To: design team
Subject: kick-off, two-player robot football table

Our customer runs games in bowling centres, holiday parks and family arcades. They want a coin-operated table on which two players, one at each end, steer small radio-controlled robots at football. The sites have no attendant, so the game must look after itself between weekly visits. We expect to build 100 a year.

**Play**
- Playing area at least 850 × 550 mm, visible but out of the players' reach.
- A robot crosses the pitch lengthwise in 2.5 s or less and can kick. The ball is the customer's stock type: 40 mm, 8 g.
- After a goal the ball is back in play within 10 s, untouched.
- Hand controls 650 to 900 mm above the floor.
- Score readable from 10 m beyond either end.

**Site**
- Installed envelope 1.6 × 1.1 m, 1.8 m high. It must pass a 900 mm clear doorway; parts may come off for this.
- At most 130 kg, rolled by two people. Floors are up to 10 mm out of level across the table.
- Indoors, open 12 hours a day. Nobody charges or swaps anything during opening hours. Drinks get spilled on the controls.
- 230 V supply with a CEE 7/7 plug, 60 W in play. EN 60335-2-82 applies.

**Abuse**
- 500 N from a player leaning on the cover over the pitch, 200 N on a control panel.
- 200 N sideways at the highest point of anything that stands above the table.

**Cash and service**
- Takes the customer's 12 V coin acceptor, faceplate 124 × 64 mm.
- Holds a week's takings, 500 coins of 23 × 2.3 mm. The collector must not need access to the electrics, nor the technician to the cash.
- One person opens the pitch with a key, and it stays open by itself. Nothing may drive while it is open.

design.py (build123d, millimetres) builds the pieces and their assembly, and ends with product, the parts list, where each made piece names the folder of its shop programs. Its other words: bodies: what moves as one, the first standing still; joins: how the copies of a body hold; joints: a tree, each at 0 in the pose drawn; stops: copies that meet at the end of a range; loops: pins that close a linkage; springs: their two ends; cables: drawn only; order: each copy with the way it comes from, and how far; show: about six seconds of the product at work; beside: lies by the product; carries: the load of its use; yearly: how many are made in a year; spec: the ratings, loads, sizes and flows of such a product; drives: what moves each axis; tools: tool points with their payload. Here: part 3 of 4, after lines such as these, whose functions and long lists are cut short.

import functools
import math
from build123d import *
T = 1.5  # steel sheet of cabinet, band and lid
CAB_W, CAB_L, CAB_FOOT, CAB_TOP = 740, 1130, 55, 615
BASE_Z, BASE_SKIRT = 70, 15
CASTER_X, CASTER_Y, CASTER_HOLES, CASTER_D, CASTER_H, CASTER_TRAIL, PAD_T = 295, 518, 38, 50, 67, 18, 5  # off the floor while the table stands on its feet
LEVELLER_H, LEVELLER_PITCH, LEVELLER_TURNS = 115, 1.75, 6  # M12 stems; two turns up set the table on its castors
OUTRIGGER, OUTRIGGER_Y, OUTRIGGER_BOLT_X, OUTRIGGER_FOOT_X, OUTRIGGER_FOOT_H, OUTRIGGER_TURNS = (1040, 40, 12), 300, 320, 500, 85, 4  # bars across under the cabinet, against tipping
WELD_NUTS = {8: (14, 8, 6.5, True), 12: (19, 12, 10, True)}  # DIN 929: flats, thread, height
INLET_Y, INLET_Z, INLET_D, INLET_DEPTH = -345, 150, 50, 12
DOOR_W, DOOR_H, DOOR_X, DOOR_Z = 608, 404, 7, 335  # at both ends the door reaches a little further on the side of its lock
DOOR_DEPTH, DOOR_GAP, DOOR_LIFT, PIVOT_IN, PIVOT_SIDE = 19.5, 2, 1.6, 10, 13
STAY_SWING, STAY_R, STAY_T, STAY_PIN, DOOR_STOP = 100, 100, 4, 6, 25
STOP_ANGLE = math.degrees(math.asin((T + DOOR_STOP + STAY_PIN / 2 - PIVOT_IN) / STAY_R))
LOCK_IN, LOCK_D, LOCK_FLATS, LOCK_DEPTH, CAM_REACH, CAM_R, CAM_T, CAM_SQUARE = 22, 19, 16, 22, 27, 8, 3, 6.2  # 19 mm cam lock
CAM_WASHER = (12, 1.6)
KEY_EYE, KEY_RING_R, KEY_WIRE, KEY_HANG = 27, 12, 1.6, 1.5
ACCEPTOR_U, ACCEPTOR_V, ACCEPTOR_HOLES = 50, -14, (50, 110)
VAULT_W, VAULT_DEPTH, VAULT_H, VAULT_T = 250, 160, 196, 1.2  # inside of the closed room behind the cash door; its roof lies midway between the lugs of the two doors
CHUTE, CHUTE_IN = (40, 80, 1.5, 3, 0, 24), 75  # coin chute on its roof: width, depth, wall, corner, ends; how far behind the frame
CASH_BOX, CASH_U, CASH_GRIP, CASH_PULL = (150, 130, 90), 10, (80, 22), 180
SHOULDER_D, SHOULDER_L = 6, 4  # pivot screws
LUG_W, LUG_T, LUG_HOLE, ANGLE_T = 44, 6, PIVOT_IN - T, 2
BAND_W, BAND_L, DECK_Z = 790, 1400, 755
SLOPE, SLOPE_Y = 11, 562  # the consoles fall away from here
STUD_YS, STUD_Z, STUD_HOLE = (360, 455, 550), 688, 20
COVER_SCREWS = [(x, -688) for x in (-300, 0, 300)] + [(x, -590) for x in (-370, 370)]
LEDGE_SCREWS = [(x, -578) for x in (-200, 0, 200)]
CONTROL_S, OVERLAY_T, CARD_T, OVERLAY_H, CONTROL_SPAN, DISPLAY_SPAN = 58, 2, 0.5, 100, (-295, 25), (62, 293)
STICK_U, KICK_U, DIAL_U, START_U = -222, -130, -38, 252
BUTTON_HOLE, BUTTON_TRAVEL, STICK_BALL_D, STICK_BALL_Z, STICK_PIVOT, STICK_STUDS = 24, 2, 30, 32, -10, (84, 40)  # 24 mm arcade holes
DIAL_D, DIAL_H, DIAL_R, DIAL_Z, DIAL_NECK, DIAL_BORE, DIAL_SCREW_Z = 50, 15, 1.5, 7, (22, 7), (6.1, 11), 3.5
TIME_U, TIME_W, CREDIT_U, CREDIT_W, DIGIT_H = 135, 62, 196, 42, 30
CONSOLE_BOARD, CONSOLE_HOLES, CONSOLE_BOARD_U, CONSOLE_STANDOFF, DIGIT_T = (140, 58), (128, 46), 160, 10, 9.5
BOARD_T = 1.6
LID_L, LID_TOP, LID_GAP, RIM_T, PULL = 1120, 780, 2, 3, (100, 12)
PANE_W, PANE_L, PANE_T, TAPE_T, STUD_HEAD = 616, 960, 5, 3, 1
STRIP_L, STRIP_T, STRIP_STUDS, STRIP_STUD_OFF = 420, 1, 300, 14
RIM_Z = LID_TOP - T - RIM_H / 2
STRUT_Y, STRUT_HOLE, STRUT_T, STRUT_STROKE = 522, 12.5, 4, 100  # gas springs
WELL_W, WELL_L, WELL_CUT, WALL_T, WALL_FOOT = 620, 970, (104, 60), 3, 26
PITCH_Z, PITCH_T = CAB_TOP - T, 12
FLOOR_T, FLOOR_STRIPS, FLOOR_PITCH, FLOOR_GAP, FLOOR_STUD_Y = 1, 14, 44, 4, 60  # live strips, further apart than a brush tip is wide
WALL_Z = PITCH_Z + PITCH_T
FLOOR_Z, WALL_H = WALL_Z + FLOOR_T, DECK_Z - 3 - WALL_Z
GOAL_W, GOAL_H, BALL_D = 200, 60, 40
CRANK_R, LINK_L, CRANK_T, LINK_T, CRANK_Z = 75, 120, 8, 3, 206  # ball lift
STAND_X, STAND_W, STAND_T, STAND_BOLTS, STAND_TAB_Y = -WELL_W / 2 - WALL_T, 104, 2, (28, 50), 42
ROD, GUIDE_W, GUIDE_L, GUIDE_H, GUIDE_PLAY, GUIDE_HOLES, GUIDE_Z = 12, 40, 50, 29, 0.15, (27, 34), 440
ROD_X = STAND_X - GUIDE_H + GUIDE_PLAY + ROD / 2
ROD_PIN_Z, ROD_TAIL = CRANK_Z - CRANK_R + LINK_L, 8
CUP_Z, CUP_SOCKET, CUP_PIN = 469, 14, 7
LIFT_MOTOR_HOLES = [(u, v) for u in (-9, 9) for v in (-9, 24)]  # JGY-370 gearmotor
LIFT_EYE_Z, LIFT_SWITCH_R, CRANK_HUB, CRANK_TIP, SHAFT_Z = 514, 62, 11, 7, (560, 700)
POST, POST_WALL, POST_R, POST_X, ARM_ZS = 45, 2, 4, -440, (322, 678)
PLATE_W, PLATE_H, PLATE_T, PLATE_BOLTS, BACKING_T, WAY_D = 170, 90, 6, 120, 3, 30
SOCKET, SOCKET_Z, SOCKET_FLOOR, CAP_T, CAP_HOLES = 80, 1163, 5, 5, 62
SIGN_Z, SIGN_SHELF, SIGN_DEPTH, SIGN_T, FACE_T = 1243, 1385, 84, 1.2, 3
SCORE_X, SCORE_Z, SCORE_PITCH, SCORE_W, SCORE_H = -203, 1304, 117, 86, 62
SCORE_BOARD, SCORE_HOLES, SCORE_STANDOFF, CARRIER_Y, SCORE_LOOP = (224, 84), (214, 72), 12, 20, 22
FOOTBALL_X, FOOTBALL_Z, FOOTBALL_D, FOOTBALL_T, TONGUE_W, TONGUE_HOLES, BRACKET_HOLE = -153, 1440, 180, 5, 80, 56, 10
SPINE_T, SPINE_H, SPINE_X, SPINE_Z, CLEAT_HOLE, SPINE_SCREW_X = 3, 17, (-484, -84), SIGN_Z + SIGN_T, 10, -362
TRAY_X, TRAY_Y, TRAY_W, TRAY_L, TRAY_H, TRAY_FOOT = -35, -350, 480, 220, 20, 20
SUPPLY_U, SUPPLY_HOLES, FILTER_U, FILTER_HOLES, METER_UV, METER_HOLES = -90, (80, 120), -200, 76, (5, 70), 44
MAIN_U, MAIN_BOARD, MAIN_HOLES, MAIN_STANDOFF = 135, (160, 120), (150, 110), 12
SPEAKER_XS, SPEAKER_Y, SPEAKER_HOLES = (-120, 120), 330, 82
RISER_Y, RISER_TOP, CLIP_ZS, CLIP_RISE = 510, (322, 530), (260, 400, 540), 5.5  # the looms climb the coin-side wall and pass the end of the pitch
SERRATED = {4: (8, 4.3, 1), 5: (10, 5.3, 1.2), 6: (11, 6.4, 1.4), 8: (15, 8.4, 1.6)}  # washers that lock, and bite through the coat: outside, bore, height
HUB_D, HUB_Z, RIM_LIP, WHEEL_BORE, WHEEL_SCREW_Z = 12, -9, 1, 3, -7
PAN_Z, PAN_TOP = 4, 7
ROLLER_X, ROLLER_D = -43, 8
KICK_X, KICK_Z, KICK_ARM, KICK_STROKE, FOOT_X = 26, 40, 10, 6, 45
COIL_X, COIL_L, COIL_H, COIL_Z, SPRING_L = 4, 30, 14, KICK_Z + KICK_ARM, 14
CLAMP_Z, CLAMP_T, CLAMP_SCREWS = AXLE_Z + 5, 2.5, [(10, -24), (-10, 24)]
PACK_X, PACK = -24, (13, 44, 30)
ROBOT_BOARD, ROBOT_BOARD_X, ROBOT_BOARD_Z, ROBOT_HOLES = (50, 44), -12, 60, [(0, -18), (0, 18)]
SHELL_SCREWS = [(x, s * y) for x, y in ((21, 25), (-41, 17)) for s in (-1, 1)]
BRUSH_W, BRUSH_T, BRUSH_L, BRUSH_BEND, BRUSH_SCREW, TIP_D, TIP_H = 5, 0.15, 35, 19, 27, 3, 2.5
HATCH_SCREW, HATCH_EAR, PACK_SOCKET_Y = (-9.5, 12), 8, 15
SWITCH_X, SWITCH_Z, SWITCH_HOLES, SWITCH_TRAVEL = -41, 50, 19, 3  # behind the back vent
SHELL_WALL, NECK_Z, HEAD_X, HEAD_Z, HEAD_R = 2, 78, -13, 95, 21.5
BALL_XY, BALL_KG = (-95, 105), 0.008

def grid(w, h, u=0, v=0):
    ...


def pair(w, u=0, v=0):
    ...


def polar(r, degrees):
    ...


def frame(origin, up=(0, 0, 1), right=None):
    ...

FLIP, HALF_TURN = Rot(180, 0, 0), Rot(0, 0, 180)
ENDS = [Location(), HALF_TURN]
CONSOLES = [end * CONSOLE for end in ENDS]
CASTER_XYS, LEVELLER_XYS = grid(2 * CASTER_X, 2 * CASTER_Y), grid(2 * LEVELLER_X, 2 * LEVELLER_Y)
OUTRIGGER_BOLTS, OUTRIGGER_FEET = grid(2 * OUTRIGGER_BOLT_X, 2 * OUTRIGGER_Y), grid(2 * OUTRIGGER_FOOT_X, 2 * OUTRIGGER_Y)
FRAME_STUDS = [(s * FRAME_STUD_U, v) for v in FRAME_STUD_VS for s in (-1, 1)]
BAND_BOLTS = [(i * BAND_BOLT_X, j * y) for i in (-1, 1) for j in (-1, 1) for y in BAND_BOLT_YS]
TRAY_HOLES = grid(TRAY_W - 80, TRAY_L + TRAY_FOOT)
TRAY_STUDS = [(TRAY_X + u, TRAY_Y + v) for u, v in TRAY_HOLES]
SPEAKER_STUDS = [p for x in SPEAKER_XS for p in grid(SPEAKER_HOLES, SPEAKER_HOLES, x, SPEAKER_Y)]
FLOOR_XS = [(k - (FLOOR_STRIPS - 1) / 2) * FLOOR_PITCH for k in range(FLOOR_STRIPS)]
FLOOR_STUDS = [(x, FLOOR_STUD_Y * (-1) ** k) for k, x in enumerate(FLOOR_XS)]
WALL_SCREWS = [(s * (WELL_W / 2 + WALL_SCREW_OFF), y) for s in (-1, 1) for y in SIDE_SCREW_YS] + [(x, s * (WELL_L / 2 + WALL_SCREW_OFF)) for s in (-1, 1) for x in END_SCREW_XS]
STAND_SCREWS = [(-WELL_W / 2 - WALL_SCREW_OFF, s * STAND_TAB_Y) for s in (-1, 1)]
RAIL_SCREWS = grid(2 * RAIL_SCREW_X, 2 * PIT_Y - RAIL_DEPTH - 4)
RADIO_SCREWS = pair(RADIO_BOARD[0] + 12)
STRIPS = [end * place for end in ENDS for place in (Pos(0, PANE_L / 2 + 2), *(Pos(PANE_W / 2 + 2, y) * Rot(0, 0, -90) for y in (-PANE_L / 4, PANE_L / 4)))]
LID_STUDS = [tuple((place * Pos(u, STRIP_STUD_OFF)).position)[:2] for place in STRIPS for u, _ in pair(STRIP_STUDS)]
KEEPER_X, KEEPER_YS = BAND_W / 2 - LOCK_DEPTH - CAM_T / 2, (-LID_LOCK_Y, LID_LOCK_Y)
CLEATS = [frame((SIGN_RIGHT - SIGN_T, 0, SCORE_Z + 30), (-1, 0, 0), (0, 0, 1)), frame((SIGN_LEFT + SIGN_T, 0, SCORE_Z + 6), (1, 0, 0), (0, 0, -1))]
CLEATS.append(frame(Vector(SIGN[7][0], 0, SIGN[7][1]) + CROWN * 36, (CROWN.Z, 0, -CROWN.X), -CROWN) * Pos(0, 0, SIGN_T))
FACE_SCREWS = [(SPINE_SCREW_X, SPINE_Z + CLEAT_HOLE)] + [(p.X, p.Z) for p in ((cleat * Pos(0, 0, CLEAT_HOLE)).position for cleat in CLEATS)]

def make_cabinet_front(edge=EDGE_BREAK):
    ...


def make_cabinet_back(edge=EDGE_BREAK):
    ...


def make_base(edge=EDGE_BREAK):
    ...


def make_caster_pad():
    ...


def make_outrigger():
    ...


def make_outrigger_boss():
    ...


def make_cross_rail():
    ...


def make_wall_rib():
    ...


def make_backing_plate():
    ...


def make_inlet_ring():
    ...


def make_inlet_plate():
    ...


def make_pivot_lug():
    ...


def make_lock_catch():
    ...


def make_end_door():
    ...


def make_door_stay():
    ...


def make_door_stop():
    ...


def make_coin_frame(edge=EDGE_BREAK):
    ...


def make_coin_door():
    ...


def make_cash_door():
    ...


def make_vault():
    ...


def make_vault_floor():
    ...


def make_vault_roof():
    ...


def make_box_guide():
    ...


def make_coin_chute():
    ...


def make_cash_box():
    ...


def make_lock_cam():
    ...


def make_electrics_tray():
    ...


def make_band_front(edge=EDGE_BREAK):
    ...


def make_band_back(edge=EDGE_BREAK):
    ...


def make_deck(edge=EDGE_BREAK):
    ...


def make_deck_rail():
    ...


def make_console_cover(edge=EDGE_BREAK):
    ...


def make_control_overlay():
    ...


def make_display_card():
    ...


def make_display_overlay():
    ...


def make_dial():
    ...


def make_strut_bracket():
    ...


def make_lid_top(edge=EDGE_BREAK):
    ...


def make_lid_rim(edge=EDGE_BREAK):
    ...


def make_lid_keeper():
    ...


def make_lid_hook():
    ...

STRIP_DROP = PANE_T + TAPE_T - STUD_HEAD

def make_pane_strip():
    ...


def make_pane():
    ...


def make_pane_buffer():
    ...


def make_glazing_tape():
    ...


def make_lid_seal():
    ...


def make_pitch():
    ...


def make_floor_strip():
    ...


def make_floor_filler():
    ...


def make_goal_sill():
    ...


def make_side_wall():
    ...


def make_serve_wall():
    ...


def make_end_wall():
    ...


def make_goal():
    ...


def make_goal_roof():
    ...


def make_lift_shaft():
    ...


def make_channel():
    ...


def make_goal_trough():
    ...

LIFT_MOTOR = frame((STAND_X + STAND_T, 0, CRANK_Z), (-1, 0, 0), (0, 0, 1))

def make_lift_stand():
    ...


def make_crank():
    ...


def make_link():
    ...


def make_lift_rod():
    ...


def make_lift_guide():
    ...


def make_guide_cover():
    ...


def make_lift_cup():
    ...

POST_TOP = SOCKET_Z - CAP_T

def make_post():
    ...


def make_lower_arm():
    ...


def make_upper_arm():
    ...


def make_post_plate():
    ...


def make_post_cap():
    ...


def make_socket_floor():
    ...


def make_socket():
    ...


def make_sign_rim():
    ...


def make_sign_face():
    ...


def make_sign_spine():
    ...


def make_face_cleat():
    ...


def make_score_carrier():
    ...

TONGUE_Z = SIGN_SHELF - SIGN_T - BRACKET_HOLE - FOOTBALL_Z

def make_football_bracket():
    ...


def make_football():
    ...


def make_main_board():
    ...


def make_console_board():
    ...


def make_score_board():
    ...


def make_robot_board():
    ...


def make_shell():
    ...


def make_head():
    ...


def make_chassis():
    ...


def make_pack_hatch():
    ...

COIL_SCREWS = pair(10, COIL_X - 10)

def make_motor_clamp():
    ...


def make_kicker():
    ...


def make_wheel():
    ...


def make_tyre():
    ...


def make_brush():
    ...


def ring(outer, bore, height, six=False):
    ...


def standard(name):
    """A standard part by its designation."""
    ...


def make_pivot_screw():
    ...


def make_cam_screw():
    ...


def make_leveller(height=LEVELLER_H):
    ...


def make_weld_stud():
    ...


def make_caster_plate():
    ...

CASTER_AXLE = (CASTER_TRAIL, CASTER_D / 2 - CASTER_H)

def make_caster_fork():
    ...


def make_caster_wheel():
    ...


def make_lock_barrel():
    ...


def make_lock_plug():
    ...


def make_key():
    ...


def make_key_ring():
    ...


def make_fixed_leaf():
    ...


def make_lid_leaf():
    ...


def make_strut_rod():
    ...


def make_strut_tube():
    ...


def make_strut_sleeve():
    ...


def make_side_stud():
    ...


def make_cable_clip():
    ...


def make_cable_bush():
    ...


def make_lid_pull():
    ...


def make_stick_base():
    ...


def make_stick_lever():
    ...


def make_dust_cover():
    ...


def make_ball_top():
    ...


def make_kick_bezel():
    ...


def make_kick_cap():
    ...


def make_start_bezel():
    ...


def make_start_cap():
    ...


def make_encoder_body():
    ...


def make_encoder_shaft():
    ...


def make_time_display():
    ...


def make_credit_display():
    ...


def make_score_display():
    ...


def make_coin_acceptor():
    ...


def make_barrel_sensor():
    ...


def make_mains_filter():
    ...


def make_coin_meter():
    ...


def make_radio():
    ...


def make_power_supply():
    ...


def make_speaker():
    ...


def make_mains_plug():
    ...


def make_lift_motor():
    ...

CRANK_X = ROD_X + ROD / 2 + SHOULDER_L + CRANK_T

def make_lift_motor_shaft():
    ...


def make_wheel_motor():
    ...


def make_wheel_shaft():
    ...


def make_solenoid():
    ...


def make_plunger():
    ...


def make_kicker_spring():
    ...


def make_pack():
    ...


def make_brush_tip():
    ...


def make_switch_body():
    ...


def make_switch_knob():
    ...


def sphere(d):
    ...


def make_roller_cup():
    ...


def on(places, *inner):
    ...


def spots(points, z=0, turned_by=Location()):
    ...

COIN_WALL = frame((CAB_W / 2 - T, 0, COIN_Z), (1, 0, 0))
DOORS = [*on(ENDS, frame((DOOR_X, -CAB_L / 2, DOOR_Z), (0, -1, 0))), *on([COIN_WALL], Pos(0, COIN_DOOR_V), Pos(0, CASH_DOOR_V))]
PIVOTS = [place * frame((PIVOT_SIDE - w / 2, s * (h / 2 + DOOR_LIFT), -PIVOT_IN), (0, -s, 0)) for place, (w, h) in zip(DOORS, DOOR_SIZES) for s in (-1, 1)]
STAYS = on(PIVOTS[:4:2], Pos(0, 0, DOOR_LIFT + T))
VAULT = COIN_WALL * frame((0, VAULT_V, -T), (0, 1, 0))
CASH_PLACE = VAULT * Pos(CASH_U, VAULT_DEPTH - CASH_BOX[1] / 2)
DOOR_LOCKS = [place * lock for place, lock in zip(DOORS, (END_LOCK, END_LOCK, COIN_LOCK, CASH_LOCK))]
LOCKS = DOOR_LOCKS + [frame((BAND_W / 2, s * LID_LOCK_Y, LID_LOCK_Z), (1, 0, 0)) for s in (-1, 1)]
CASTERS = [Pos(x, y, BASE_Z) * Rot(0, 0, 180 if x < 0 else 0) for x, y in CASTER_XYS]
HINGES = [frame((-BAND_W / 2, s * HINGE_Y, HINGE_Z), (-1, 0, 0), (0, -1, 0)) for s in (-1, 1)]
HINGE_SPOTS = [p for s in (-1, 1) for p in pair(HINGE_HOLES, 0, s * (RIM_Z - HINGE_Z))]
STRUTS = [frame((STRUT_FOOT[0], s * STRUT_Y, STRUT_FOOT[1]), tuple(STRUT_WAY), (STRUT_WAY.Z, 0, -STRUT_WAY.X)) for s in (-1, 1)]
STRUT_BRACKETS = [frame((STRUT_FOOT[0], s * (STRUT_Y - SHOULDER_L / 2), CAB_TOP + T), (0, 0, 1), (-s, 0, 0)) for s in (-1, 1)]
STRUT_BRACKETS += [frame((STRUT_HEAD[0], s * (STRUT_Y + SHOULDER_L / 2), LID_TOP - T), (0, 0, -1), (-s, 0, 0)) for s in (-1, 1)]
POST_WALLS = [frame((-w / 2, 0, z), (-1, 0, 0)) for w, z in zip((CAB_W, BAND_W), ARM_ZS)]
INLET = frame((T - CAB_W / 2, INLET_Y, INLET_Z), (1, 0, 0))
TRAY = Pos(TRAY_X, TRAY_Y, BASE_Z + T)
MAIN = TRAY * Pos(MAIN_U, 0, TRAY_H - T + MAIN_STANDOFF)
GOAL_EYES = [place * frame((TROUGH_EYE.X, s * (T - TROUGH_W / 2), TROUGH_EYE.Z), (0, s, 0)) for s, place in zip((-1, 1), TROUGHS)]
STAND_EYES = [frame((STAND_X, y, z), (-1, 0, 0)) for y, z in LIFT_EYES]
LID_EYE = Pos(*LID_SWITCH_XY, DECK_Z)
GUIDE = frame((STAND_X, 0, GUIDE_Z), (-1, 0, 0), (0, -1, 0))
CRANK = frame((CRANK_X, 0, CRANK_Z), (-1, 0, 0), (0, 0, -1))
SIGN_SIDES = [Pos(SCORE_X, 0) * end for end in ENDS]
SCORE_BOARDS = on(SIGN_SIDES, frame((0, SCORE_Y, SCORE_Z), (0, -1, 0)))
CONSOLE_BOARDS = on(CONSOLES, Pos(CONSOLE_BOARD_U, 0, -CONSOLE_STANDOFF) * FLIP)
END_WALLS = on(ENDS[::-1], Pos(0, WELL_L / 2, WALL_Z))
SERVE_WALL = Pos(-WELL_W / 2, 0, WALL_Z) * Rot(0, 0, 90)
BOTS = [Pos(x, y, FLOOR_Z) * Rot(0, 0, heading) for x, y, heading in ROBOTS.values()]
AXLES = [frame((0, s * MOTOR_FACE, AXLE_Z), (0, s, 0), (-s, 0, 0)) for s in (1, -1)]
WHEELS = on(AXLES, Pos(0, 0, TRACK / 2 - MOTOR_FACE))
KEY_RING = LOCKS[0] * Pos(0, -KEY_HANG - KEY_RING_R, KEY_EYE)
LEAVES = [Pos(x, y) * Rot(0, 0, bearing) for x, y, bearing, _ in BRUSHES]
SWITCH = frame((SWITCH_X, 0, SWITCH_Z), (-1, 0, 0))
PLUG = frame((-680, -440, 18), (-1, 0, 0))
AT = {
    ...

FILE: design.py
    "Base stud": spots(TRAY_STUDS + SPEAKER_STUDS, BASE_Z), "Cable clip": [frame((CAB_W / 2 - T, s * RISER_Y, z), (-1, 0, 0)) for s in (-1, 1) for z in CLIP_ZS],
    "Cable bush": [POST_WALLS[0] * Pos(0, 0, -T - BACKING_T) * FLIP, Pos(POST_X, 0, SPINE_Z + SPINE_T)],
    "Caster plate": CASTERS, "Caster fork": CASTERS, "Caster wheel": on(CASTERS, frame((CASTER_AXLE[0], 0, CASTER_AXLE[1]), (0, 1, 0))),
    "Caster bolt": on(CASTERS, *spots(grid(CASTER_HOLES, CASTER_HOLES), -2.5, FLIP)),
    "Leveller": spots(LEVELLER_XYS), "Leveller nut": spots(LEVELLER_XYS, BASE_Z + T + PAD_T), "Leveller lock nut": spots(LEVELLER_XYS, BASE_Z + T + PAD_T + WELD_NUTS[12][2]),
    "Outrigger": [Pos(0, s * OUTRIGGER_Y, CAB_FOOT - OUTRIGGER[2]) for s in (-1, 1)], "Outrigger foot": spots(OUTRIGGER_FEET),
    "Outrigger lock nut": spots(OUTRIGGER_FEET, CAB_FOOT), "Outrigger foot nut": spots(OUTRIGGER_FEET, CAB_FOOT - OUTRIGGER[2] - WELD_NUTS[12][2]),
    "Outrigger boss": spots(OUTRIGGER_BOLTS, CAB_FOOT),
    "Outrigger washer": spots(OUTRIGGER_BOLTS, CAB_FOOT - OUTRIGGER[2], FLIP), "Outrigger bolt": spots(OUTRIGGER_BOLTS, CAB_FOOT - OUTRIGGER[2] - SERRATED[6][2], FLIP),
    "End door": DOORS[:2], "Coin door": DOORS[2:3], "Cash door": DOORS[3:], "Door pivot": PIVOTS, "Door washer": PIVOTS[::2],
    "Door stay": STAYS, "Stay screw": on(STAYS, Pos(*polar(STAY_R, STAY_SWING + STOP_ANGLE), STAY_T)),
    "Door stop": on(DOORS[:2], frame((PIVOT_SIDE - DOOR_W / 2 + polar(STAY_R, STOP_ANGLE)[0], BASE_Z + T - DOOR_Z, -T), (1, 0, 0), (0, 0, -1))),
    "Coin frame": [COIN_WALL], "Frame stud": on([COIN_WALL], *spots(FRAME_STUDS, T, FLIP)),
    "Frame washer": on([COIN_WALL], *spots(FRAME_STUDS[:4], -T - VAULT_T, FLIP), *spots(FRAME_STUDS[4:], -T, FLIP)),
    "Frame nut": on([COIN_WALL], *spots(FRAME_STUDS[:4], -T - VAULT_T - SERRATED[4][2], FLIP), *spots(FRAME_STUDS[4:], -T - SERRATED[4][2], FLIP)),
    "Coin acceptor": [DOORS[2] * Pos(ACCEPTOR_U, ACCEPTOR_V)],
    "Acceptor screw": on([DOORS[2]], *spots(grid(*ACCEPTOR_HOLES, ACCEPTOR_U, ACCEPTOR_V), 4)),
    "Acceptor nut": on([DOORS[2]], *spots(grid(*ACCEPTOR_HOLES, ACCEPTOR_U, ACCEPTOR_V), -T, FLIP)),
    "Vault": [VAULT], "Vault floor": [VAULT * Pos(0, 0, -VAULT_T)], "Vault roof": [VAULT * Pos(0, 0, VAULT_H)], "Coin chute": [VAULT * Pos(ACCEPTOR_U, CHUTE_IN, VAULT_H + VAULT_T)],
    "Box guide": on([CASH_PLACE], *(Rot(0, 0, s * 90) * Pos(0, CASH_BOX[0] / 2 + 1) for s in (-1, 1))), "Cash box": [CASH_PLACE * FLIP],
    "Lock barrel": LOCKS, "Lock plug": LOCKS, "Lock nut": on(LOCKS, Pos(0, 0, -T) * FLIP), "Lock cam": on(DOOR_LOCKS, Pos(0, 0, -LOCK_DEPTH) * FLIP),
    "Lid hook": on(LOCKS[4:], Pos(0, 0, -LOCK_DEPTH - CAM_T)), "Cam screw": on(LOCKS, Pos(0, 0, -LOCK_DEPTH - CAM_T) * FLIP), "Key": [LOCKS[0], LOCKS[2]],
    "Key ring": [KEY_RING], "Spare key": [KEY_RING * frame((0, -KEY_RING_R - KEY_HANG - KEY_EYE, 0), (0, 1, 0))],
    "Cord gland": [INLET * Pos(0, 0, INLET_DEPTH) * FLIP], "Gland nut": [INLET * Pos(0, 0, INLET_DEPTH + T)], "Mains plug": [PLUG],
    "Electrics tray": [TRAY], "Tray nut": on([TRAY], *spots(TRAY_HOLES, T)),
    "Power supply": [TRAY * Pos(SUPPLY_U, 0, TRAY_H)], "Supply screw": on([TRAY], *spots(grid(*SUPPLY_HOLES, SUPPLY_U), TRAY_H - T, FLIP)),
    "Mains filter": [TRAY * Pos(FILTER_U, 0, TRAY_H)], "Coin meter": [TRAY * Pos(*METER_UV, TRAY_H)],
    "Unit screw": on([TRAY], *spots([(FILTER_U, s * FILTER_HOLES / 2) for s in (-1, 1)] + pair(METER_HOLES, *METER_UV), TRAY_H + 2)),
    "Main board": [MAIN], "Main standoff": on([MAIN], *spots(grid(*MAIN_HOLES), -MAIN_STANDOFF)), "Main board screw": on([MAIN], *spots(grid(*MAIN_HOLES), BOARD_T)),
    "Speaker": [Pos(x, SPEAKER_Y, BASE_Z + T) for x in SPEAKER_XS],
    "Speaker nut": spots(SPEAKER_STUDS, BASE_Z + T + 2),
    "Lift stand": [Pos(STAND_X, 0)], "Stand bolt": [Pos(STAND_X + STAND_BOLTS[0], s * STAND_BOLTS[1] / 2, BASE_Z + T + STAND_T) for s in (-1, 1)],
    "Lift motor": [LIFT_MOTOR], "Lift motor shaft": [LIFT_MOTOR * HALF_TURN], "Lift motor screw": on([LIFT_MOTOR], *spots(LIFT_MOTOR_HOLES, STAND_T)),
    "Crank": [CRANK], "Crank set screw": [CRANK * frame((0, 10.5, CRANK_T / 2), (0, 1, 0))],
    "Link": [frame((CRANK_X - CRANK_T - (SHOULDER_L - LINK_T) / 2, 0, CRANK_Z - CRANK_R), (-1, 0, 0), (0, 0, 1))],
    "Link pivot": [CRANK * Pos(CRANK_R, 0, CRANK_T), frame((ROD_X + ROD / 2, 0, ROD_PIN_Z), (1, 0, 0))],
    "Lift rod": [Pos(ROD_X, 0, ROD_PIN_Z - ROD_TAIL)], "Lift cup": [Pos(ROD_X, 0, CUP_Z)], "Cup screw": [frame((ROD_X - 11, 0, CUP_Z + CUP_PIN), (-1, 0, 0))],
    "Lift guide": [GUIDE], "Guide cover": [GUIDE * Pos(0, 0, GUIDE_H)], "Guide screw": on([GUIDE], *spots(grid(*GUIDE_HOLES), GUIDE_H + STAND_T)),
    "Guide nut": on([GUIDE], *spots(grid(*GUIDE_HOLES), -STAND_T, FLIP)),
    "Ball sensor": GOAL_EYES + STAND_EYES[:1], "Lift switch": STAND_EYES[1:], "Lid switch": [LID_EYE],
    "Sensor nut": on(GOAL_EYES, Pos(0, 0, -T) * FLIP) + on(STAND_EYES, Pos(0, 0, -STAND_T) * FLIP) + [LID_EYE * Pos(0, 0, -T) * FLIP],
    "Pitch": [Pos(0, 0, PITCH_Z)], "Pitch screw": spots(RAIL_SCREWS, WALL_Z), "Stand screw": spots(STAND_SCREWS, WALL_Z + WALL_T),
    "Floor strip": [Pos(x, 0, WALL_Z) * ENDS[k % 2] for k, x in enumerate(FLOOR_XS)], "Floor filler": [Pos(x + FLOOR_PITCH / 2, 0, WALL_Z) for x in FLOOR_XS[:-1]],
    "Goal sill": END_WALLS, "Goal roof": on(END_WALLS, Pos(0, WALL_T, FLOOR_T + GOAL_H + 1)),
    "Floor stud": spots(FLOOR_STUDS, FLOOR_Z, FLIP), "Floor washer": spots(FLOOR_STUDS, PITCH_Z, FLIP), "Floor nut": spots(FLOOR_STUDS, PITCH_Z - 0.5, FLIP),
    "Radio": [Pos(0, 0, PITCH_Z) * FLIP], "Radio screw": spots(RADIO_SCREWS, PITCH_Z - 2, FLIP),
    "Side wall": [HALF_TURN * SERVE_WALL], "Serve wall": [SERVE_WALL], "End wall": END_WALLS, "Goal": on(END_WALLS, Pos(0, WALL_T, 3 * WALL_T)),
    "Lift shaft": [SERVE_WALL * Pos(0, WALL_T, SHAFT_Z[0] - WALL_Z)], "Wall screw": spots(WALL_SCREWS, WALL_Z + WALL_T),
    "Band front": [Location()], "Band back": [Location()], "Deck": [Location()], "Deck rail": on(ENDS[::-1], Pos(0, SLOPE_Y - 2, DECK_Z - T)),
    "Band washer": spots(BAND_BOLTS, CAB_TOP + T), "Band bolt": spots(BAND_BOLTS, CAB_TOP + T + SERRATED[6][2]),
    "Console cover": on(ENDS, Pos(0, 0, CAB_TOP - T)), "Cover screw": on(ENDS, *spots(COVER_SCREWS + LEDGE_SCREWS, CAB_TOP - T, FLIP)),
    "Cover nut": on(ENDS, *spots(COVER_SCREWS, CAB_TOP + T)), "Ledge nut": on(ENDS, *spots(LEDGE_SCREWS, CAB_TOP + T)),
    "Side stud": [frame((i * BAND_W / 2, j * y, STUD_Z), (i, 0, 0)) for i in (-1, 1) for j in (-1, 1) for y in STUD_YS],
    "Control overlay": CONSOLES, "Display card": CONSOLES, "Display overlay": on(CONSOLES, Pos(0, 0, CARD_T)),
    "Stick base": on(CONSOLES, Pos(STICK_U, 0)), "Stick lever": on(CONSOLES, Pos(STICK_U, 0)), "Dust cover": on(CONSOLES, Pos(STICK_U, 0, STICK_PIVOT)),
    "Red ball top": [CONSOLES[0] * Pos(STICK_U, 0, STICK_BALL_Z)], "White ball top": [CONSOLES[1] * Pos(STICK_U, 0, STICK_BALL_Z)],
    "Stick stud": on(CONSOLES, *spots(grid(*STICK_STUDS, STICK_U), 0, FLIP)), "Stick nut": on(CONSOLES, *spots(grid(*STICK_STUDS, STICK_U), -T - 1.6, FLIP)),
    "Kick bezel": on(CONSOLES, Pos(KICK_U, 0, OVERLAY_T)), "Kick cap": on(CONSOLES, Pos(KICK_U, 0, OVERLAY_T)),
    "Start bezel": on(CONSOLES, Pos(START_U, 0, CARD_T + OVERLAY_T)), "Start cap": on(CONSOLES, Pos(START_U, 0, CARD_T + OVERLAY_T)),
    "Button nut": on(CONSOLES, *spots([(KICK_U, 0), (START_U, 0)], -T, FLIP)),
    "Encoder body": on(CONSOLES, Pos(DIAL_U, 0)), "Encoder shaft": on(CONSOLES, Pos(DIAL_U, 0)), "Encoder nut": on(CONSOLES, Pos(DIAL_U, 0)),
    "Red dial": [CONSOLES[0] * Pos(DIAL_U, 0, DIAL_Z)], "White dial": [CONSOLES[1] * Pos(DIAL_U, 0, DIAL_Z)],
    "Dial set screw": on(CONSOLES, frame((DIAL_U, 9.5, DIAL_Z + DIAL_SCREW_Z), (0, 1, 0))),
    "Console board": CONSOLE_BOARDS, "Console standoff": on(CONSOLE_BOARDS, *spots(grid(*CONSOLE_HOLES), -CONSOLE_STANDOFF)),
    "Console board screw": on(CONSOLE_BOARDS, *spots(grid(*CONSOLE_HOLES), BOARD_T)),
    "Time display": on(CONSOLES, Pos(TIME_U, 0, -CONSOLE_STANDOFF)), "Credit display": on(CONSOLES, Pos(CREDIT_U, 0, -CONSOLE_STANDOFF)),
    "Lid top": [Pos(0, 0, LID_TOP - T)], "Lid rim": [Pos(0, 0, RIM_Z), Pos(0, 0, RIM_Z) * FLIP],
    "Lid keeper": [frame((KEEPER_X, y, LID_TOP - T), (0, 0, -1), (-1, 0, 0)) for y in KEEPER_YS],
    "Glazing tape": [Pos(0, 0, LID_TOP - T - TAPE_T)], "Pane": [Pos(0, 0, LID_TOP - T - TAPE_T - PANE_T)], "Pane strip": on([Pos(0, 0, LID_TOP - T - STUD_HEAD)], *STRIPS),
    "Pane buffer": on([Pos(0, 0, LID_TOP - T - STUD_HEAD - STRIP_DROP - STRIP_T)], *on(STRIPS, *spots(pair(STRIP_STUDS)))), "Lid pull": [frame((BAND_W / 2, 0, RIM_Z), (1, 0, 0))],

    "Pane stud": spots(LID_STUDS, LID_TOP - T, FLIP), "Pane nut": spots(LID_STUDS, LID_TOP - T - STUD_HEAD - STRIP_T, FLIP), "Lid seal": [Pos(0, 0, DECK_Z)],
    "Fixed leaf": HINGES, "Lid leaf": HINGES,
    "Hinge screw": [hinge * Pos(u, v, 2) for side in (HINGE_SPOTS[:2], HINGE_SPOTS[2:]) for hinge in HINGES for u, v in side],
    "Hinge nut": [hinge * Pos(u, v, -t) * FLIP for side, t in ((HINGE_SPOTS[:2], T), (HINGE_SPOTS[2:], RIM_T)) for hinge in HINGES for u, v in side],
    "Strut bracket": STRUT_BRACKETS, "Strut pivot": on(STRUT_BRACKETS, frame((0, 0, STRUT_HOLE), (0, -1, 0))), "Strut rod": STRUTS, "Strut tube": STRUTS, "Strut sleeve": STRUTS[1:],
    "Post": [Pos(POST_X, 0, ARM_ZS[0])], "Lower arm": [frame((POST_X, 0, ARM_ZS[0]), (1, 0, 0), (0, 0, 1))], "Upper arm": [frame((POST_X + POST / 2, 0, ARM_ZS[1]), (1, 0, 0))],
    "Post plate": POST_WALLS, "Post washer": on(POST_WALLS, *spots(pair(PLATE_BOLTS), PLATE_T)), "Post nut": on(POST_WALLS, *spots(pair(PLATE_BOLTS), -T - BACKING_T, FLIP)),
    "Post bolt": on(POST_WALLS, *spots(pair(PLATE_BOLTS), PLATE_T + SERRATED[8][2])), "Post cap": [Pos(POST_X, 0, POST_TOP)],
    "Socket floor": [Pos(POST_X, 0, SOCKET_Z)], "Socket": [Pos(POST_X, 0, SOCKET_Z + SOCKET_FLOOR)],
    "Socket washer": spots(grid(CAP_HOLES, CAP_HOLES, POST_X), POST_TOP, FLIP), "Socket screw": spots(grid(CAP_HOLES, CAP_HOLES, POST_X), POST_TOP - SERRATED[5][2], FLIP),
    "Sign rim": [Location()], "Sign spine": [Pos(0, 0, SPINE_Z)], "Face cleat": CLEATS, "Sign face": [frame((0, y, 0), (0, -1, 0)) for y in (-SIGN_DEPTH / 2, SIGN_DEPTH / 2 + FACE_T)],
    "Face screw": [frame((x, s * (SIGN_DEPTH / 2 + FACE_T), z), (0, s, 0)) for s in (-1, 1) for x, z in FACE_SCREWS],
    "Score carrier": on(SIGN_SIDES, Pos(0, CARRIER_Y - T, SPINE_Z + SPINE_T)), "Score board": SCORE_BOARDS,
    "Score standoff": on(SCORE_BOARDS, *spots(grid(*SCORE_HOLES), BOARD_T + SCORE_STANDOFF, FLIP)), "Score board screw": on(SCORE_BOARDS, *spots(grid(*SCORE_HOLES), 0, FLIP)),
    "Score display": on(SCORE_BOARDS, *spots(pair(SCORE_PITCH), 0, FLIP)),
    "Football": [frame((FOOTBALL_X, FOOTBALL_T / 2, FOOTBALL_Z), (0, -1, 0))],
    "Football bracket": [frame((FOOTBALL_X, FOOTBALL_T / 2, SIGN_SHELF - SIGN_T), (0, 0, -1), (-1, 0, 0))],
    "Football nut": [frame((x, FOOTBALL_T / 2 + ANGLE_T, FOOTBALL_Z + TONGUE_Z), (0, 1, 0)) for x, _ in pair(TONGUE_HOLES, FOOTBALL_X)],
    "Football screw": [frame((x, -FOOTBALL_T / 2, FOOTBALL_Z + TONGUE_Z), (0, -1, 0)) for x, _ in pair(TONGUE_HOLES, FOOTBALL_X)],
    "White chassis": BOTS[:1], "Red chassis": BOTS[1:], "White shell": BOTS[:1], "Red shell": BOTS[1:],
    "White kicker": [BOTS[0] * Pos(KICK_X, 0, KICK_Z)], "Red kicker": [BOTS[1] * Pos(KICK_X, 0, KICK_Z)],
    "Kicker pin": on(BOTS, frame((KICK_X, 11.5, KICK_Z), (0, 1, 0))), "Kicker nut": on(BOTS, frame((KICK_X, -11.5, KICK_Z), (0, -1, 0))),
    "Head": on(BOTS, Pos(HEAD_X, 0, HEAD_Z)),
    "Head screw": on(BOTS, *spots(pair(16, HEAD_X), NECK_Z - 2.5, FLIP)), "Shell screw": on(BOTS, *spots(SHELL_SCREWS, PAN_Z, FLIP)),
    "Wheel motor": on(BOTS, *AXLES), "Wheel shaft": on(BOTS, *AXLES), "Wheel": on(BOTS, *WHEELS), "Tyre": on(BOTS, *WHEELS),
    "Motor clamp": BOTS, "Clamp screw": on(BOTS, *spots(CLAMP_SCREWS, CLAMP_Z + CLAMP_T)),
    "Solenoid": on(BOTS, Pos(COIL_X, 0, COIL_Z)), "Plunger": on(BOTS, Pos(COIL_X, 0, COIL_Z)), "Kicker spring": on(BOTS, frame((COIL_X, 0, COIL_Z), (1, 0, 0))),
    "Solenoid screw": on(BOTS, *spots(COIL_SCREWS, COIL_Z - COIL_H / 2 - 3, FLIP)), "Pack": on(BOTS, Pos(PACK_X, 0, PAN_TOP)),
    "Robot board": on(BOTS, Pos(ROBOT_BOARD_X, 0, ROBOT_BOARD_Z)), "Robot board screw": on(BOTS, *spots([(ROBOT_BOARD_X + x, y) for x, y in ROBOT_HOLES], ROBOT_BOARD_Z + BOARD_T)),
    "Brush": on(BOTS, *LEAVES), "Brush tip": on(BOTS, *LEAVES), "Brush screw": on(BOTS, *on(LEAVES, Pos(BRUSH_SCREW, 0, PAN_Z - BRUSH_T) * FLIP)),
    "Pack hatch": BOTS, "Hatch insert": on(BOTS, *spots([HATCH_SCREW], PAN_TOP, FLIP)), "Hatch screw": on(BOTS, *spots([HATCH_SCREW], PAN_Z, FLIP)),
    "Switch body": on(BOTS, SWITCH), "Switch knob": on(BOTS, SWITCH * Pos(SWITCH_TRAVEL / 2, 0)), "Switch screw": on(BOTS, *on([SWITCH], *spots(pair(SWITCH_HOLES), 0.5))),
    "Roller cup": on(BOTS, Pos(ROLLER_X, 0, ROLLER_D / 2)), "Roller ball": on(BOTS, Pos(ROLLER_X, 0, ROLLER_D / 2)), "Roller nut": on(BOTS, Pos(ROLLER_X, 0, 15)),
    "Wheel set screw": on(BOTS, *on(WHEELS, frame((0, HUB_D / 2, WHEEL_SCREW_Z), (0, 1, 0)))),
    "Ball": [Pos(*BALL_XY, FLOOR_Z + BALL_D / 2)],
}

# Set screws, and the screws of castors, lift, lock cams, door stays and hinges, go in with threadlocker.
STANDARD = {
    "Band nut": "CLINCH M6", "Stand nut": "CLINCH M6", "Earth stud": "STUD M4x12", "Earth nut": "ISO4032 M4", "Caster bolt": "ISO4017 M6x10",
    "Bond nut": "ISO4032 M4", "Base stud": "STUD M4x10", "Cover nut": "CLINCH M3", "Football nut": "ISO10511 M4",
    "Door washer": "NYLON M6", "Acceptor screw": "ISO7380 M4x12", "Acceptor nut": "ISO4032 M4", "Cord gland": "GLAND M16", "Gland nut": "ISO4035 M16x1.5",
    "Tray nut": "ISO10511 M4", "Supply screw": "ISO7045 M3x6", "Unit screw": "TAPPING 3.5x9.5", "Main standoff": "STANDOFF M3x12", "Main board screw": "ISO7045 M3x6",
    "Speaker nut": "ISO10511 M4", "Stand bolt": "ISO4762 M6x10", "Lift motor screw": "ISO7045 M3x6", "Crank set screw": "ISO4026 M4x8", "Cup screw": "ISO4762 M4x12",
    "Guide screw": "ISO4762 M4x35", "Guide nut": "CLINCH M4", "Sensor nut": "ISO4035 M12x1", "Pitch screw": "TAPPING 3.5x19", "Stand screw": "TAPPING 3.5x22", "Floor stud": "STUD M3x20", "Floor washer": "ISO7089 M3",
    "Floor nut": "ISO4032 M3", "Radio screw": "TAPPING 3.5x9.5", "Wall screw": "TAPPING 3.5x13", "Band bolt": "ISO4762 M6x10", "Cover screw": "ISO7380 M3x6",
    "Stick stud": "STUD M4x10", "Stick nut": "ISO10511 M4", "Dial set screw": "ISO4026 M3x8", "Console standoff": "STANDOFF M3x10",
    "Console board screw": "ISO7045 M3x6", "Pane nut": "ISO10511 M4", "Hinge screw": "ISO7380 M4x8", "Hinge nut": "CLINCH M4", "Post bolt": "ISO7380 M8x20",
    "Socket screw": "ISO7380 M5x12", "Face screw": "ISO7380 M3x6", "Score standoff": "STANDOFF M3x12", "Score board screw": "ISO7045 M3x6", "Football screw": "ISO7045 M4x16",
    "Kicker pin": "ISO4762 M3x30", "Kicker nut": "ISO10511 M3", "Head screw": "TAPPING 2.2x9.5", "Shell screw": "TAPPING 2.2x9.5", "Clamp screw": "TAPPING 2.2x9.5", "Solenoid screw": "ISO7045 M3x6",
    "Robot board screw": "TAPPING 2.2x6.5", "Brush screw": "TAPPING 2.2x6.5", "Roller nut": "ISO10511 M3", "Wheel set screw": "ISO4026 M2x5",
    "Outrigger bolt": "ISO4017 M6x25", "Outrigger lock nut": "ISO4032 M12",
    "Leveller lock nut": "ISO4032 M12", "Stay screw": "ISO4762 M6x16", "Frame stud": "STUD M4x12", "Frame nut": "ISO10511 M4", "Ledge nut": "CLINCH M3",
    "Hatch insert": "INSERT M3x4", "Hatch screw": "ISO7380 M3x6", "Switch screw": "TAPPING 2.2x6.5",
}


def placed(name, piece=None):
    return [place * (piece or standard(STANDARD[name])) for place in AT[name]]


if __name__ == "__main__":
    assembly = Compound(children=[
        *placed("Cabinet front", make_cabinet_front()),  # Cabinet front
        *placed("Cabinet back", make_cabinet_back()),  # Cabinet back
        *placed("Base", make_base()),  # Base
        *placed("Caster pad", make_caster_pad()),  # Caster pad
        *placed("Cross rail", make_cross_rail()),  # Cross rail
        *placed("Base rail", make_cross_rail()),  # Base rail
        *placed("Wall rib", make_wall_rib()),  # Wall rib
        *placed("Backing plate", make_backing_plate()),  # Backing plate
        *placed("Inlet ring", make_inlet_ring()),  # Inlet ring
        *placed("Inlet plate", make_inlet_plate()),  # Inlet plate
        *placed("Pivot lug", make_pivot_lug()),  # Pivot lug
        *placed("Lock catch", make_lock_catch()),  # Lock catch
        *placed("Channel", make_channel()),  # Channel
        *placed("Goal trough", make_goal_trough()),  # Goal trough
        *placed("Band nut"),  # Band nut
        *placed("Stand nut"),  # Stand nut
        *placed("Earth stud"),  # Earth stud
        *placed("Earth washer", ring(*SERRATED[4])),  # Earth washer
        *placed("Earth nut"),  # Earth nut
        *placed("Bond stud", make_weld_stud()),  # Bond stud
        *placed("Bond washer", ring(*SERRATED[4])),  # Bond washer
        *placed("Bond nut"),  # Bond nut
        *placed("Base stud"),  # Base stud
        *placed("Cable clip", make_cable_clip()),  # Cable clip
        *placed("Cable bush", make_cable_bush()),  # Cable bush
        *placed("Caster plate", make_caster_plate()),  # Caster plate
        *placed("Caster fork", make_caster_fork()),  # Caster fork
        *placed("Caster wheel", make_caster_wheel()),  # Caster wheel
        *placed("Caster bolt"),  # Caster bolt
        *placed("Leveller", make_leveller()),  # Leveller
        *placed("Leveller nut", ring(*WELD_NUTS[12])),  # Leveller nut
        *placed("Leveller lock nut"),  # Leveller lock nut
        *placed("Outrigger", make_outrigger()),  # Outrigger
        *placed("Outrigger foot", make_leveller(OUTRIGGER_FOOT_H)),  # Outrigger foot
        *placed("Outrigger lock nut"),  # Outrigger lock nut
        *placed("Outrigger foot nut", ring(*WELD_NUTS[12])),  # Outrigger foot nut
        *placed("Outrigger boss", make_outrigger_boss()),  # Outrigger boss
        *placed("Outrigger washer", ring(*SERRATED[6])),  # Outrigger washer
        *placed("Outrigger bolt"),  # Outrigger bolt
        *placed("End door", make_end_door()),  # End door
        *placed("Door stay", make_door_stay()),  # Door stay
        *placed("Stay screw"),  # Stay screw
        *placed("Door stop", make_door_stop()),  # Door stop
        *placed("Coin frame", make_coin_frame()),  # Coin frame
        *placed("Frame stud"),  # Frame stud
        *placed("Frame washer", ring(*SERRATED[4])),  # Frame washer
        *placed("Frame nut"),  # Frame nut
        *placed("Coin door", make_coin_door()),  # Coin door
        *placed("Cash door", make_cash_door()),  # Cash door
        *placed("Door pivot", make_pivot_screw()),  # Door pivot
        *placed("Door washer"),  # Door washer
        *placed("Coin chute", make_coin_chute()),  # Coin chute
        *placed("Coin acceptor", make_coin_acceptor()),  # Coin acceptor
        *placed("Acceptor screw"),  # Acceptor screw
        *placed("Acceptor nut"),  # Acceptor nut
        *placed("Vault", make_vault()),  # Vault
        *placed("Vault floor", make_vault_floor()),  # Vault floor
        *placed("Vault roof", make_vault_roof()),  # Vault roof
        *placed("Box guide", make_box_guide()),  # Box guide
        *placed("Cash box", make_cash_box()),  # Cash box
        *placed("Lock barrel", make_lock_barrel()),  # Lock barrel
        *placed("Lock plug", make_lock_plug()),  # Lock plug
        *placed("Lock nut", ring(22, LOCK_D, 4, True)),  # Lock nut
        *placed("Lock cam", make_lock_cam()),  # Lock cam
        *placed("Lid hook", make_lid_hook()),  # Lid hook
        *placed("Cam screw", make_cam_screw()),  # Cam screw
        *placed("Key", make_key()),  # Key
        *placed("Key ring", make_key_ring()),  # Key ring
        *placed("Spare key", make_key()),  # Spare key
        *placed("Cord gland"),  # Cord gland
        *placed("Gland nut"),  # Gland nut
        *placed("Mains plug", make_mains_plug()),  # Mains plug
        *placed("Electrics tray", make_electrics_tray()),  # Electrics tray
        *placed("Tray nut"),  # Tray nut
        *placed("Power supply", make_power_supply()),  # Power supply
        *placed("Supply screw"),  # Supply screw
        *placed("Mains filter", make_mains_filter()),  # Mains filter
        *placed("Coin meter", make_coin_meter()),  # Coin meter
        *placed("Unit screw"),  # Unit screw
        *placed("Main board", make_main_board()),  # Main board
        *placed("Main standoff"),  # Main standoff
        *placed("Main board screw"),  # Main board screw
        *placed("Speaker", make_speaker()),  # Speaker
        *placed("Speaker nut"),  # Speaker nut
        *placed("Lift stand", make_lift_stand()),  # Lift stand
        *placed("Stand bolt"),  # Stand bolt
        *placed("Lift motor", make_lift_motor()),  # Lift motor
        *placed("Lift motor shaft", make_lift_motor_shaft()),  # Lift motor shaft
        *placed("Lift motor screw"),  # Lift motor screw
        *placed("Crank", make_crank()),  # Crank
        *placed("Crank set screw"),  # Crank set screw
        *placed("Link", make_link()),  # Link
        *placed("Link pivot", make_pivot_screw()),  # Link pivot
        *placed("Lift rod", make_lift_rod()),  # Lift rod
        *placed("Lift cup", make_lift_cup()),  # Lift cup
        *placed("Cup screw"),  # Cup screw
        *placed("Lift guide", make_lift_guide()),  # Lift guide
        *placed("Guide cover", make_guide_cover()),  # Guide cover
        *placed("Guide screw"),  # Guide screw
        *placed("Guide nut"),  # Guide nut
        *placed("Ball sensor", make_barrel_sensor()),  # Ball sensor
        *placed("Lift switch", make_barrel_sensor()),  # Lift switch
        *placed("Lid switch", make_barrel_sensor()),  # Lid switch
        *placed("Sensor nut"),  # Sensor nut
        *placed("Pitch", make_pitch()),  # Pitch
        *placed("Pitch screw"),  # Pitch screw
        *placed("Stand screw"),  # Stand screw
        *placed("Floor strip", make_floor_strip()),  # Floor strip
        *placed("Floor filler", make_floor_filler()),  # Floor filler
        *placed("Floor stud"),  # Floor stud
        *placed("Floor washer"),  # Floor washer
        *placed("Floor nut"),  # Floor nut
        *placed("Radio", make_radio()),  # Radio
        *placed("Radio screw"),  # Radio screw
        *placed("Side wall", make_side_wall()),  # Side wall
        *placed("Serve wall", make_serve_wall()),  # Serve wall
        *placed("End wall", make_end_wall()),  # End wall
        *placed("Goal", make_goal()),  # Goal
        *placed("Goal roof", make_goal_roof()),  # Goal roof
        *placed("Goal sill", make_goal_sill()),  # Goal sill
        *placed("Lift shaft", make_lift_shaft()),  # Lift shaft
        *placed("Wall screw"),  # Wall screw
        *placed("Band front", make_band_front()),  # Band front
        *placed("Band back", make_band_back()),  # Band back
        *placed("Deck", make_deck()),  # Deck
        *placed("Deck rail", make_deck_rail()),  # Deck rail
        *placed("Band washer", ring(*SERRATED[6])),  # Band washer
        *placed("Band bolt"),  # Band bolt
        *placed("Console cover", make_console_cover()),  # Console cover
        *placed("Cover nut"),  # Cover nut
        *placed("Ledge nut"),  # Ledge nut
        *placed("Cover screw"),  # Cover screw
        *placed("Side stud", make_side_stud()),  # Side stud
        *placed("Control overlay", make_control_overlay()),  # Control overlay
        *placed("Display card", make_display_card()),  # Display card
        *placed("Display overlay", make_display_overlay()),  # Display overlay
        *placed("Stick base", make_stick_base()),  # Stick base
        *placed("Stick lever", make_stick_lever()),  # Stick lever
        *placed("Dust cover", make_dust_cover()),  # Dust cover
        *placed("Red ball top", make_ball_top()),  # Red ball top
        *placed("White ball top", make_ball_top()),  # White ball top
        *placed("Stick stud"),  # Stick stud
        *placed("Stick nut"),  # Stick nut
        *placed("Kick bezel", make_kick_bezel()),  # Kick bezel
        *placed("Kick cap", make_kick_cap()),  # Kick cap
        *placed("Start bezel", make_start_bezel()),  # Start bezel
        *placed("Start cap", make_start_cap()),  # Start cap
        *placed("Button nut", ring(30, BUTTON_HOLE, 6, True)),  # Button nut
        *placed("Encoder body", make_encoder_body()),  # Encoder body
        *placed("Encoder shaft", make_encoder_shaft()),  # Encoder shaft
        *placed("Encoder nut", ring(12, 9, 2, True)),  # Encoder nut
        *placed("Red dial", make_dial()),  # Red dial
        *placed("White dial", make_dial()),  # White dial
        *placed("Dial set screw"),  # Dial set screw
        *placed("Console board", make_console_board()),  # Console board
        *placed("Console standoff"),  # Console standoff
        *placed("Console board screw"),  # Console board screw
        *placed("Time display", make_time_display()),  # Time display
        *placed("Credit display", make_credit_display()),  # Credit display
        *placed("Lid top", make_lid_top()),  # Lid top
        *placed("Lid rim", make_lid_rim()),  # Lid rim
        *placed("Lid keeper", make_lid_keeper()),  # Lid keeper
        *placed("Glazing tape", make_glazing_tape()),  # Glazing tape
        *placed("Pane", make_pane()),  # Pane
        *placed("Pane strip", make_pane_strip()),  # Pane strip
        *placed("Pane stud", make_weld_stud()),  # Pane stud
        *placed("Pane nut"),  # Pane nut
        *placed("Pane buffer", make_pane_buffer()),  # Pane buffer
        *placed("Lid pull", make_lid_pull()),  # Lid pull
        *placed("Lid seal", make_lid_seal()),  # Lid seal
        *placed("Fixed leaf", make_fixed_leaf()),  # Fixed leaf
        *placed("Lid leaf", make_lid_leaf()),  # Lid leaf
        *placed("Hinge screw"),  # Hinge screw
        *placed("Hinge nut"),  # Hinge nut
        *placed("Strut bracket", make_strut_bracket()),  # Strut bracket
        *placed("Strut pivot", make_pivot_screw()),  # Strut pivot
        *placed("Strut rod", make_strut_rod()),  # Strut rod
        *placed("Strut tube", make_strut_tube()),  # Strut tube
        *placed("Strut sleeve", make_strut_sleeve()),  # Strut sleeve
        *placed("Post", make_post()),  # Post
        *placed("Lower arm", make_lower_arm()),  # Lower arm
        *placed("Upper arm", make_upper_arm()),  # Upper arm
        *placed("Post plate", make_post_plate()),  # Post plate
        *placed("Post washer", ring(*SERRATED[8])),  # Post washer
        *placed("Post bolt"),  # Post bolt
        *placed("Post nut", ring(*WELD_NUTS[8])),  # Post nut
        *placed("Post cap", make_post_cap()),  # Post cap
        *placed("Socket floor", make_socket_floor()),  # Socket floor
        *placed("Socket", make_socket()),  # Socket
        *placed("Socket washer", ring(*SERRATED[5])),  # Socket washer
        *placed("Socket screw"),  # Socket screw
        *placed("Sign rim", make_sign_rim()),  # Sign rim
        *placed("Sign spine", make_sign_spine()),  # Sign spine
        *placed("Face cleat", make_face_cleat()),  # Face cleat
        *placed("Sign face", make_sign_face()),  # Sign face
        *placed("Face screw"),  # Face screw
        *placed("Score carrier", make_score_carrier()),  # Score carrier
        *placed("Score board", make_score_board()),  # Score board
        *placed("Score standoff"),  # Score standoff
        *placed("Score board screw"),  # Score board screw
        *placed("Score display", make_score_display()),  # Score display
        *placed("Football", make_football()),  # Football
        *placed("Football bracket", make_football_bracket()),  # Football bracket
        *placed("Football nut"),  # Football nut
        *placed("Football screw"),  # Football screw
        *placed("White chassis", make_chassis()),  # White chassis
        *placed("Red chassis", make_chassis()),  # Red chassis
        *placed("White shell", make_shell()),  # White shell
        *placed("Red shell", make_shell()),  # Red shell
        *placed("White kicker", make_kicker()),  # White kicker
        *placed("Red kicker", make_kicker()),  # Red kicker
        *placed("Kicker pin"),  # Kicker pin
        *placed("Kicker nut"),  # Kicker nut
        *placed("Head", make_head()),  # Head
        *placed("Head screw"),  # Head screw
        *placed("Shell screw"),  # Shell screw
        *placed("Wheel motor", make_wheel_motor()),  # Wheel motor
        *placed("Wheel shaft", make_wheel_shaft()),  # Wheel shaft
        *placed("Wheel", make_wheel()),  # Wheel
        *placed("Tyre", make_tyre()),  # Tyre
        *placed("Wheel set screw"),  # Wheel set screw
        *placed("Motor clamp", make_motor_clamp()),  # Motor clamp
        *placed("Clamp screw"),  # Clamp screw
        *placed("Solenoid", make_solenoid()),  # Solenoid
        *placed("Plunger", make_plunger()),  # Plunger
        *placed("Kicker spring", make_kicker_spring()),  # Kicker spring
        *placed("Solenoid screw"),  # Solenoid screw
        *placed("Pack", make_pack()),  # Pack
        *placed("Pack hatch", make_pack_hatch()),  # Pack hatch
        *placed("Hatch insert"),  # Hatch insert
        *placed("Hatch screw"),  # Hatch screw
        *placed("Switch body", make_switch_body()),  # Switch body
        *placed("Switch knob", make_switch_knob()),  # Switch knob
        *placed("Switch screw"),  # Switch screw
        *placed("Robot board", make_robot_board()),  # Robot board
        *placed("Robot board screw"),  # Robot board screw
        *placed("Brush", make_brush()),  # Brush
        *placed("Brush tip", make_brush_tip()),  # Brush tip
        *placed("Brush screw"),  # Brush screw
        *placed("Roller cup", make_roller_cup()),  # Roller cup
        *placed("Roller ball", sphere(ROLLER_D)),  # Roller ball
        *placed("Roller nut"),  # Roller nut
        *placed("Ball", sphere(BALL_D)),  # Ball
    ])


# ================================================================ the product
def every(*names):
    return [f"{name}-{k + 1}" for name in names for k in range(len(AT[name]))]


def share(k, parts, *names):
    """The k-th of so many equal shares of each name's copies."""
    return [copy for name in names for n in [len(AT[name]) // parts] for copy in every(name)[k * n:(k + 1) * n]]


def place_of(copy):
    name, _, number = copy.rpartition("-")
    return AT[name][int(number) - 1]


def point(place, x=0, y=0, z=0):
    return [round(v, 3) for v in (place * Pos(x, y, z)).position]


def way(place, x=0, y=0, z=1):
    return [round(v, 5) for v in (place * Pos(x, y, z)).position - place.position]


def put(copies, toward=(0, 0, 1), travel=40, then=()):
    """Steps that bring copies in from a side of their own, by further moves if need be; copies that come the same way share a step."""
    steps = {}
    for copy in every(copies) if isinstance(copies, str) else copies:
        steps.setdefault(tuple(way(place_of(copy), *toward)), []).append(copy)
    return [{"put": some, **({"path": [[v * travel for v in side], *then]} if then else {"from": list(side), "travel": travel})} for side, some in steps.items()]


def each(copies, toward=(0, 0, 1), travel=40):
    return [step for copy in (every(copies) if isinstance(copies, str) else copies) for step in put([copy], toward, travel)]


def unit(*copies, toward=(0, 0, 1), travel=60):
    return [{"put": list(copies), "from": way(place_of(copies[0]), *toward), "travel": travel}]


def group(name, steps, side=None, travel=None, path=None):
    return [{"group": name, "steps": steps}, {"put": ["@" + name], **({"path": path} if path else {"from": list(side), "travel": travel})}]


def joined(how, copies, hosts):
    """Joins copies to their hosts in equal shares."""
    copies, hosts = (every(v) if isinstance(v, str) else v for v in (copies, hosts))
    return [[copy, hosts[k * len(hosts) // len(copies)], how] for k, copy in enumerate(copies)]


def by_end(copies, front, back):
    return lambda how: [[copy, front if place_of(copy).position.Y <= 0.1 else back, how] for copy in copies]


def thread(male, d, pitch, start, end):
    return {"male": male, "d": d, "pitch": pitch, "from": list(start), "to": list(end)}


def made(material, finish, *names, folder=None, **more):
    return {name: {"folder": folder or name.lower().replace(" ", "_"), "material": material, "finish": finish, **more} for name in names}


def bought(what, finish, grams, *names, material="steel", **more):
    return {name: {"bought": what, "finish": finish, "material": material, "grams": grams, **more} for name in names}


ORANGE, YELLOW, WHITE, RED = "#e8541a paint", "#dfe01c paint", "#f0f0ec paint", "#c8202c paint"
SHEET, PLATE, ZINC, BLACK = "steel DC01", "mild steel S235", "zinc steel", "black plastic"
SENSOR = dict(material="brass", threads=[thread(True, 12, 1, (0, 0, 0), (0, 0, -30))])
BUTTON = dict(material="PC", threads=[thread(True, BUTTON_HOLE, 2, (0, 0, 0), (0, 0, -26))])
CASTER, LOCK, HINGE = "swivel castor 50 mm, 67 high, plate 50 x 50, 50 kg", "cam lock 19 x 22 with keys, quarter turn, that of the cash door with a key of its own", "butt hinge 70 x 44, stainless"
GAS_SPRING, STICK, ENCODER = "gas spring 15/6, stroke 100, 250 N, with friction stop; one of the two with a sleeve that locks by itself at full stroke and is released by hand", "arcade joystick, 8 ways, with return spring and 4 microswitches", "rotary encoder 24 steps with push switch, 6 mm D-shaft"
KICK_BUTTON, START_BUTTON = "arcade push button 46 mm with return spring and microswitch", "arcade push button 29 mm with return spring and microswitch"
LIFT_DRIVE, WHEEL_DRIVE = "worm gear motor JGY-370 12 V 10 rpm 1 N m", "gear motor N20 6 V 30:1 210 rpm"
SOLENOID, ROLLER = "pull solenoid 0630, 6 V 1.2 A, 6 N, with return spring of 19 free length", "ball castor 8 mm with M3 stem"
SLIDE_SWITCH = "slide switch 3 A with detent, two ears at 19"

PIECES = {
    **made(SHEET, ORANGE, "Cabinet front", "Cabinet back", "Base", "Cross rail", "Wall rib", "Inlet plate", "Lock catch", "Channel", "Goal trough",
           "End door", "Coin door", "Lid top", "Lid rim", "Lid keeper"),
    **made(SHEET, ORANGE, "Base rail", folder="cross_rail"),
    **made(PLATE, ORANGE, "Outrigger boss", "Caster pad", "Pivot lug", "Door stay", "Door stop", "Backing plate", "Inlet ring", "Strut bracket", "Post", "Lower arm", "Upper arm", "Post plate", "Post cap"),
    **made(SHEET, YELLOW, "Coin frame", "Cash door", "Vault", "Vault floor", "Vault roof", "Box guide", "Band front", "Band back", "Deck", "Deck rail", "Console cover", "Sign rim", "Sign spine", "Face cleat", "Score carrier", "Football bracket", "Pane strip"),
    **made(PLATE, YELLOW, "Coin chute", "Socket", "Socket floor"),
    **made(SHEET, ZINC, "Cash box", "Electrics tray", "Lift stand", "Guide cover", "Lock cam", "Lid hook"),
    **made(PLATE, ZINC, "Crank", "Link", "Outrigger"),
    **made("stainless steel 304", "stainless steel", "Floor strip", "Lift rod"),
    **made("acetal (POM)", "white plastic", "Lift guide"),
    **made("acetal (POM)", "#b81c30 plastic", "Red dial", folder="dial"), **made("acetal (POM)", "#e6e6f0 plastic", "White dial", folder="dial"),
    **made("acrylic", "#8cc4dc plastic", "Control overlay"), **made("ABS", "#70b4dc plastic", "Display card"), **made("acrylic", "clear", "Display overlay"),
    **made("acrylic", "#62a81e plastic", "Sign face"), **made("acrylic", "white plastic", "Football"),
    **made("ABS", "#3c9650 plastic", "Side wall", "Serve wall", "End wall"), **made("ABS", "#3a4038 plastic", "Goal", "Goal roof"), **made("ABS", "#dfe01c plastic", "Lift shaft"),
    **made("plywood", "plywood", "Pitch"), **made("ABS", "#a4a8ac plastic", "Floor filler", "Goal sill"),
    **made("PA12", "white plastic", "Lift cup", "Motor clamp", "Pack hatch"), **made("PA12", "#5a6064 plastic", "Head"), **made("acetal (POM)", "#4c5256 plastic", "Wheel"),
    **{name: piece for part in ("chassis", "shell", "kicker") for team, colour in (("White", WHITE), ("Red", RED)) for name, piece in made("PA12", colour, f"{team} {part}", folder=part).items()},
    **made("silicone", "#3c4044 rubber", "Tyre"), **made("phosphor bronze", "phosphor bronze", "Brush", flexible=True),
    **made("FR4", "green", "Main board", "Console board", "Score board", "Robot board"),
    **{name: {"bought": size} for name, size in STANDARD.items()},
    **{name: {"bought": STANDARD[name], "finish": ZINC} for name in ("Face screw", "Hinge screw", "Acceptor screw", "Cover screw")},
    **{name: {"bought": STANDARD[name], "finish": ORANGE} for name in ("Frame stud", "Post bolt")},
    **{name: bought(f"weld nut DIN 929 M{d}", "steel", grams, name, threads=[thread(False, d, pitch, (0, 0, 0), (0, 0, WELD_NUTS[d][2]))])[name]
       for name, d, pitch, grams in (("Post nut", 8, 1.25, 5), ("Leveller nut", 12, LEVELLER_PITCH, 14), ("Outrigger foot nut", 12, LEVELLER_PITCH, 14))},
    **bought("levelling foot 56 mm, M12 x 90, 500 kg", ZINC, 140, "Leveller", threads=[thread(True, 12, LEVELLER_PITCH, (0, 0, 25), (0, 0, LEVELLER_H))]),
    **bought("levelling foot 56 mm, M12 x 60, 500 kg", ZINC, 119, "Outrigger foot", threads=[thread(True, 12, LEVELLER_PITCH, (0, 0, 25), (0, 0, OUTRIGGER_FOOT_H))]),
    **bought("hexagon screw M4x10 with captive washer 12 x 1.6", ZINC, 2.8, "Cam screw", threads=[thread(True, 4, 0.7, (0, 0, 0), (0, 0, CAM_WASHER[1] - 10))]),
    **bought("domed dust cover for an 8 mm lever", BLACK, 1.5, "Dust cover", material="PP"),
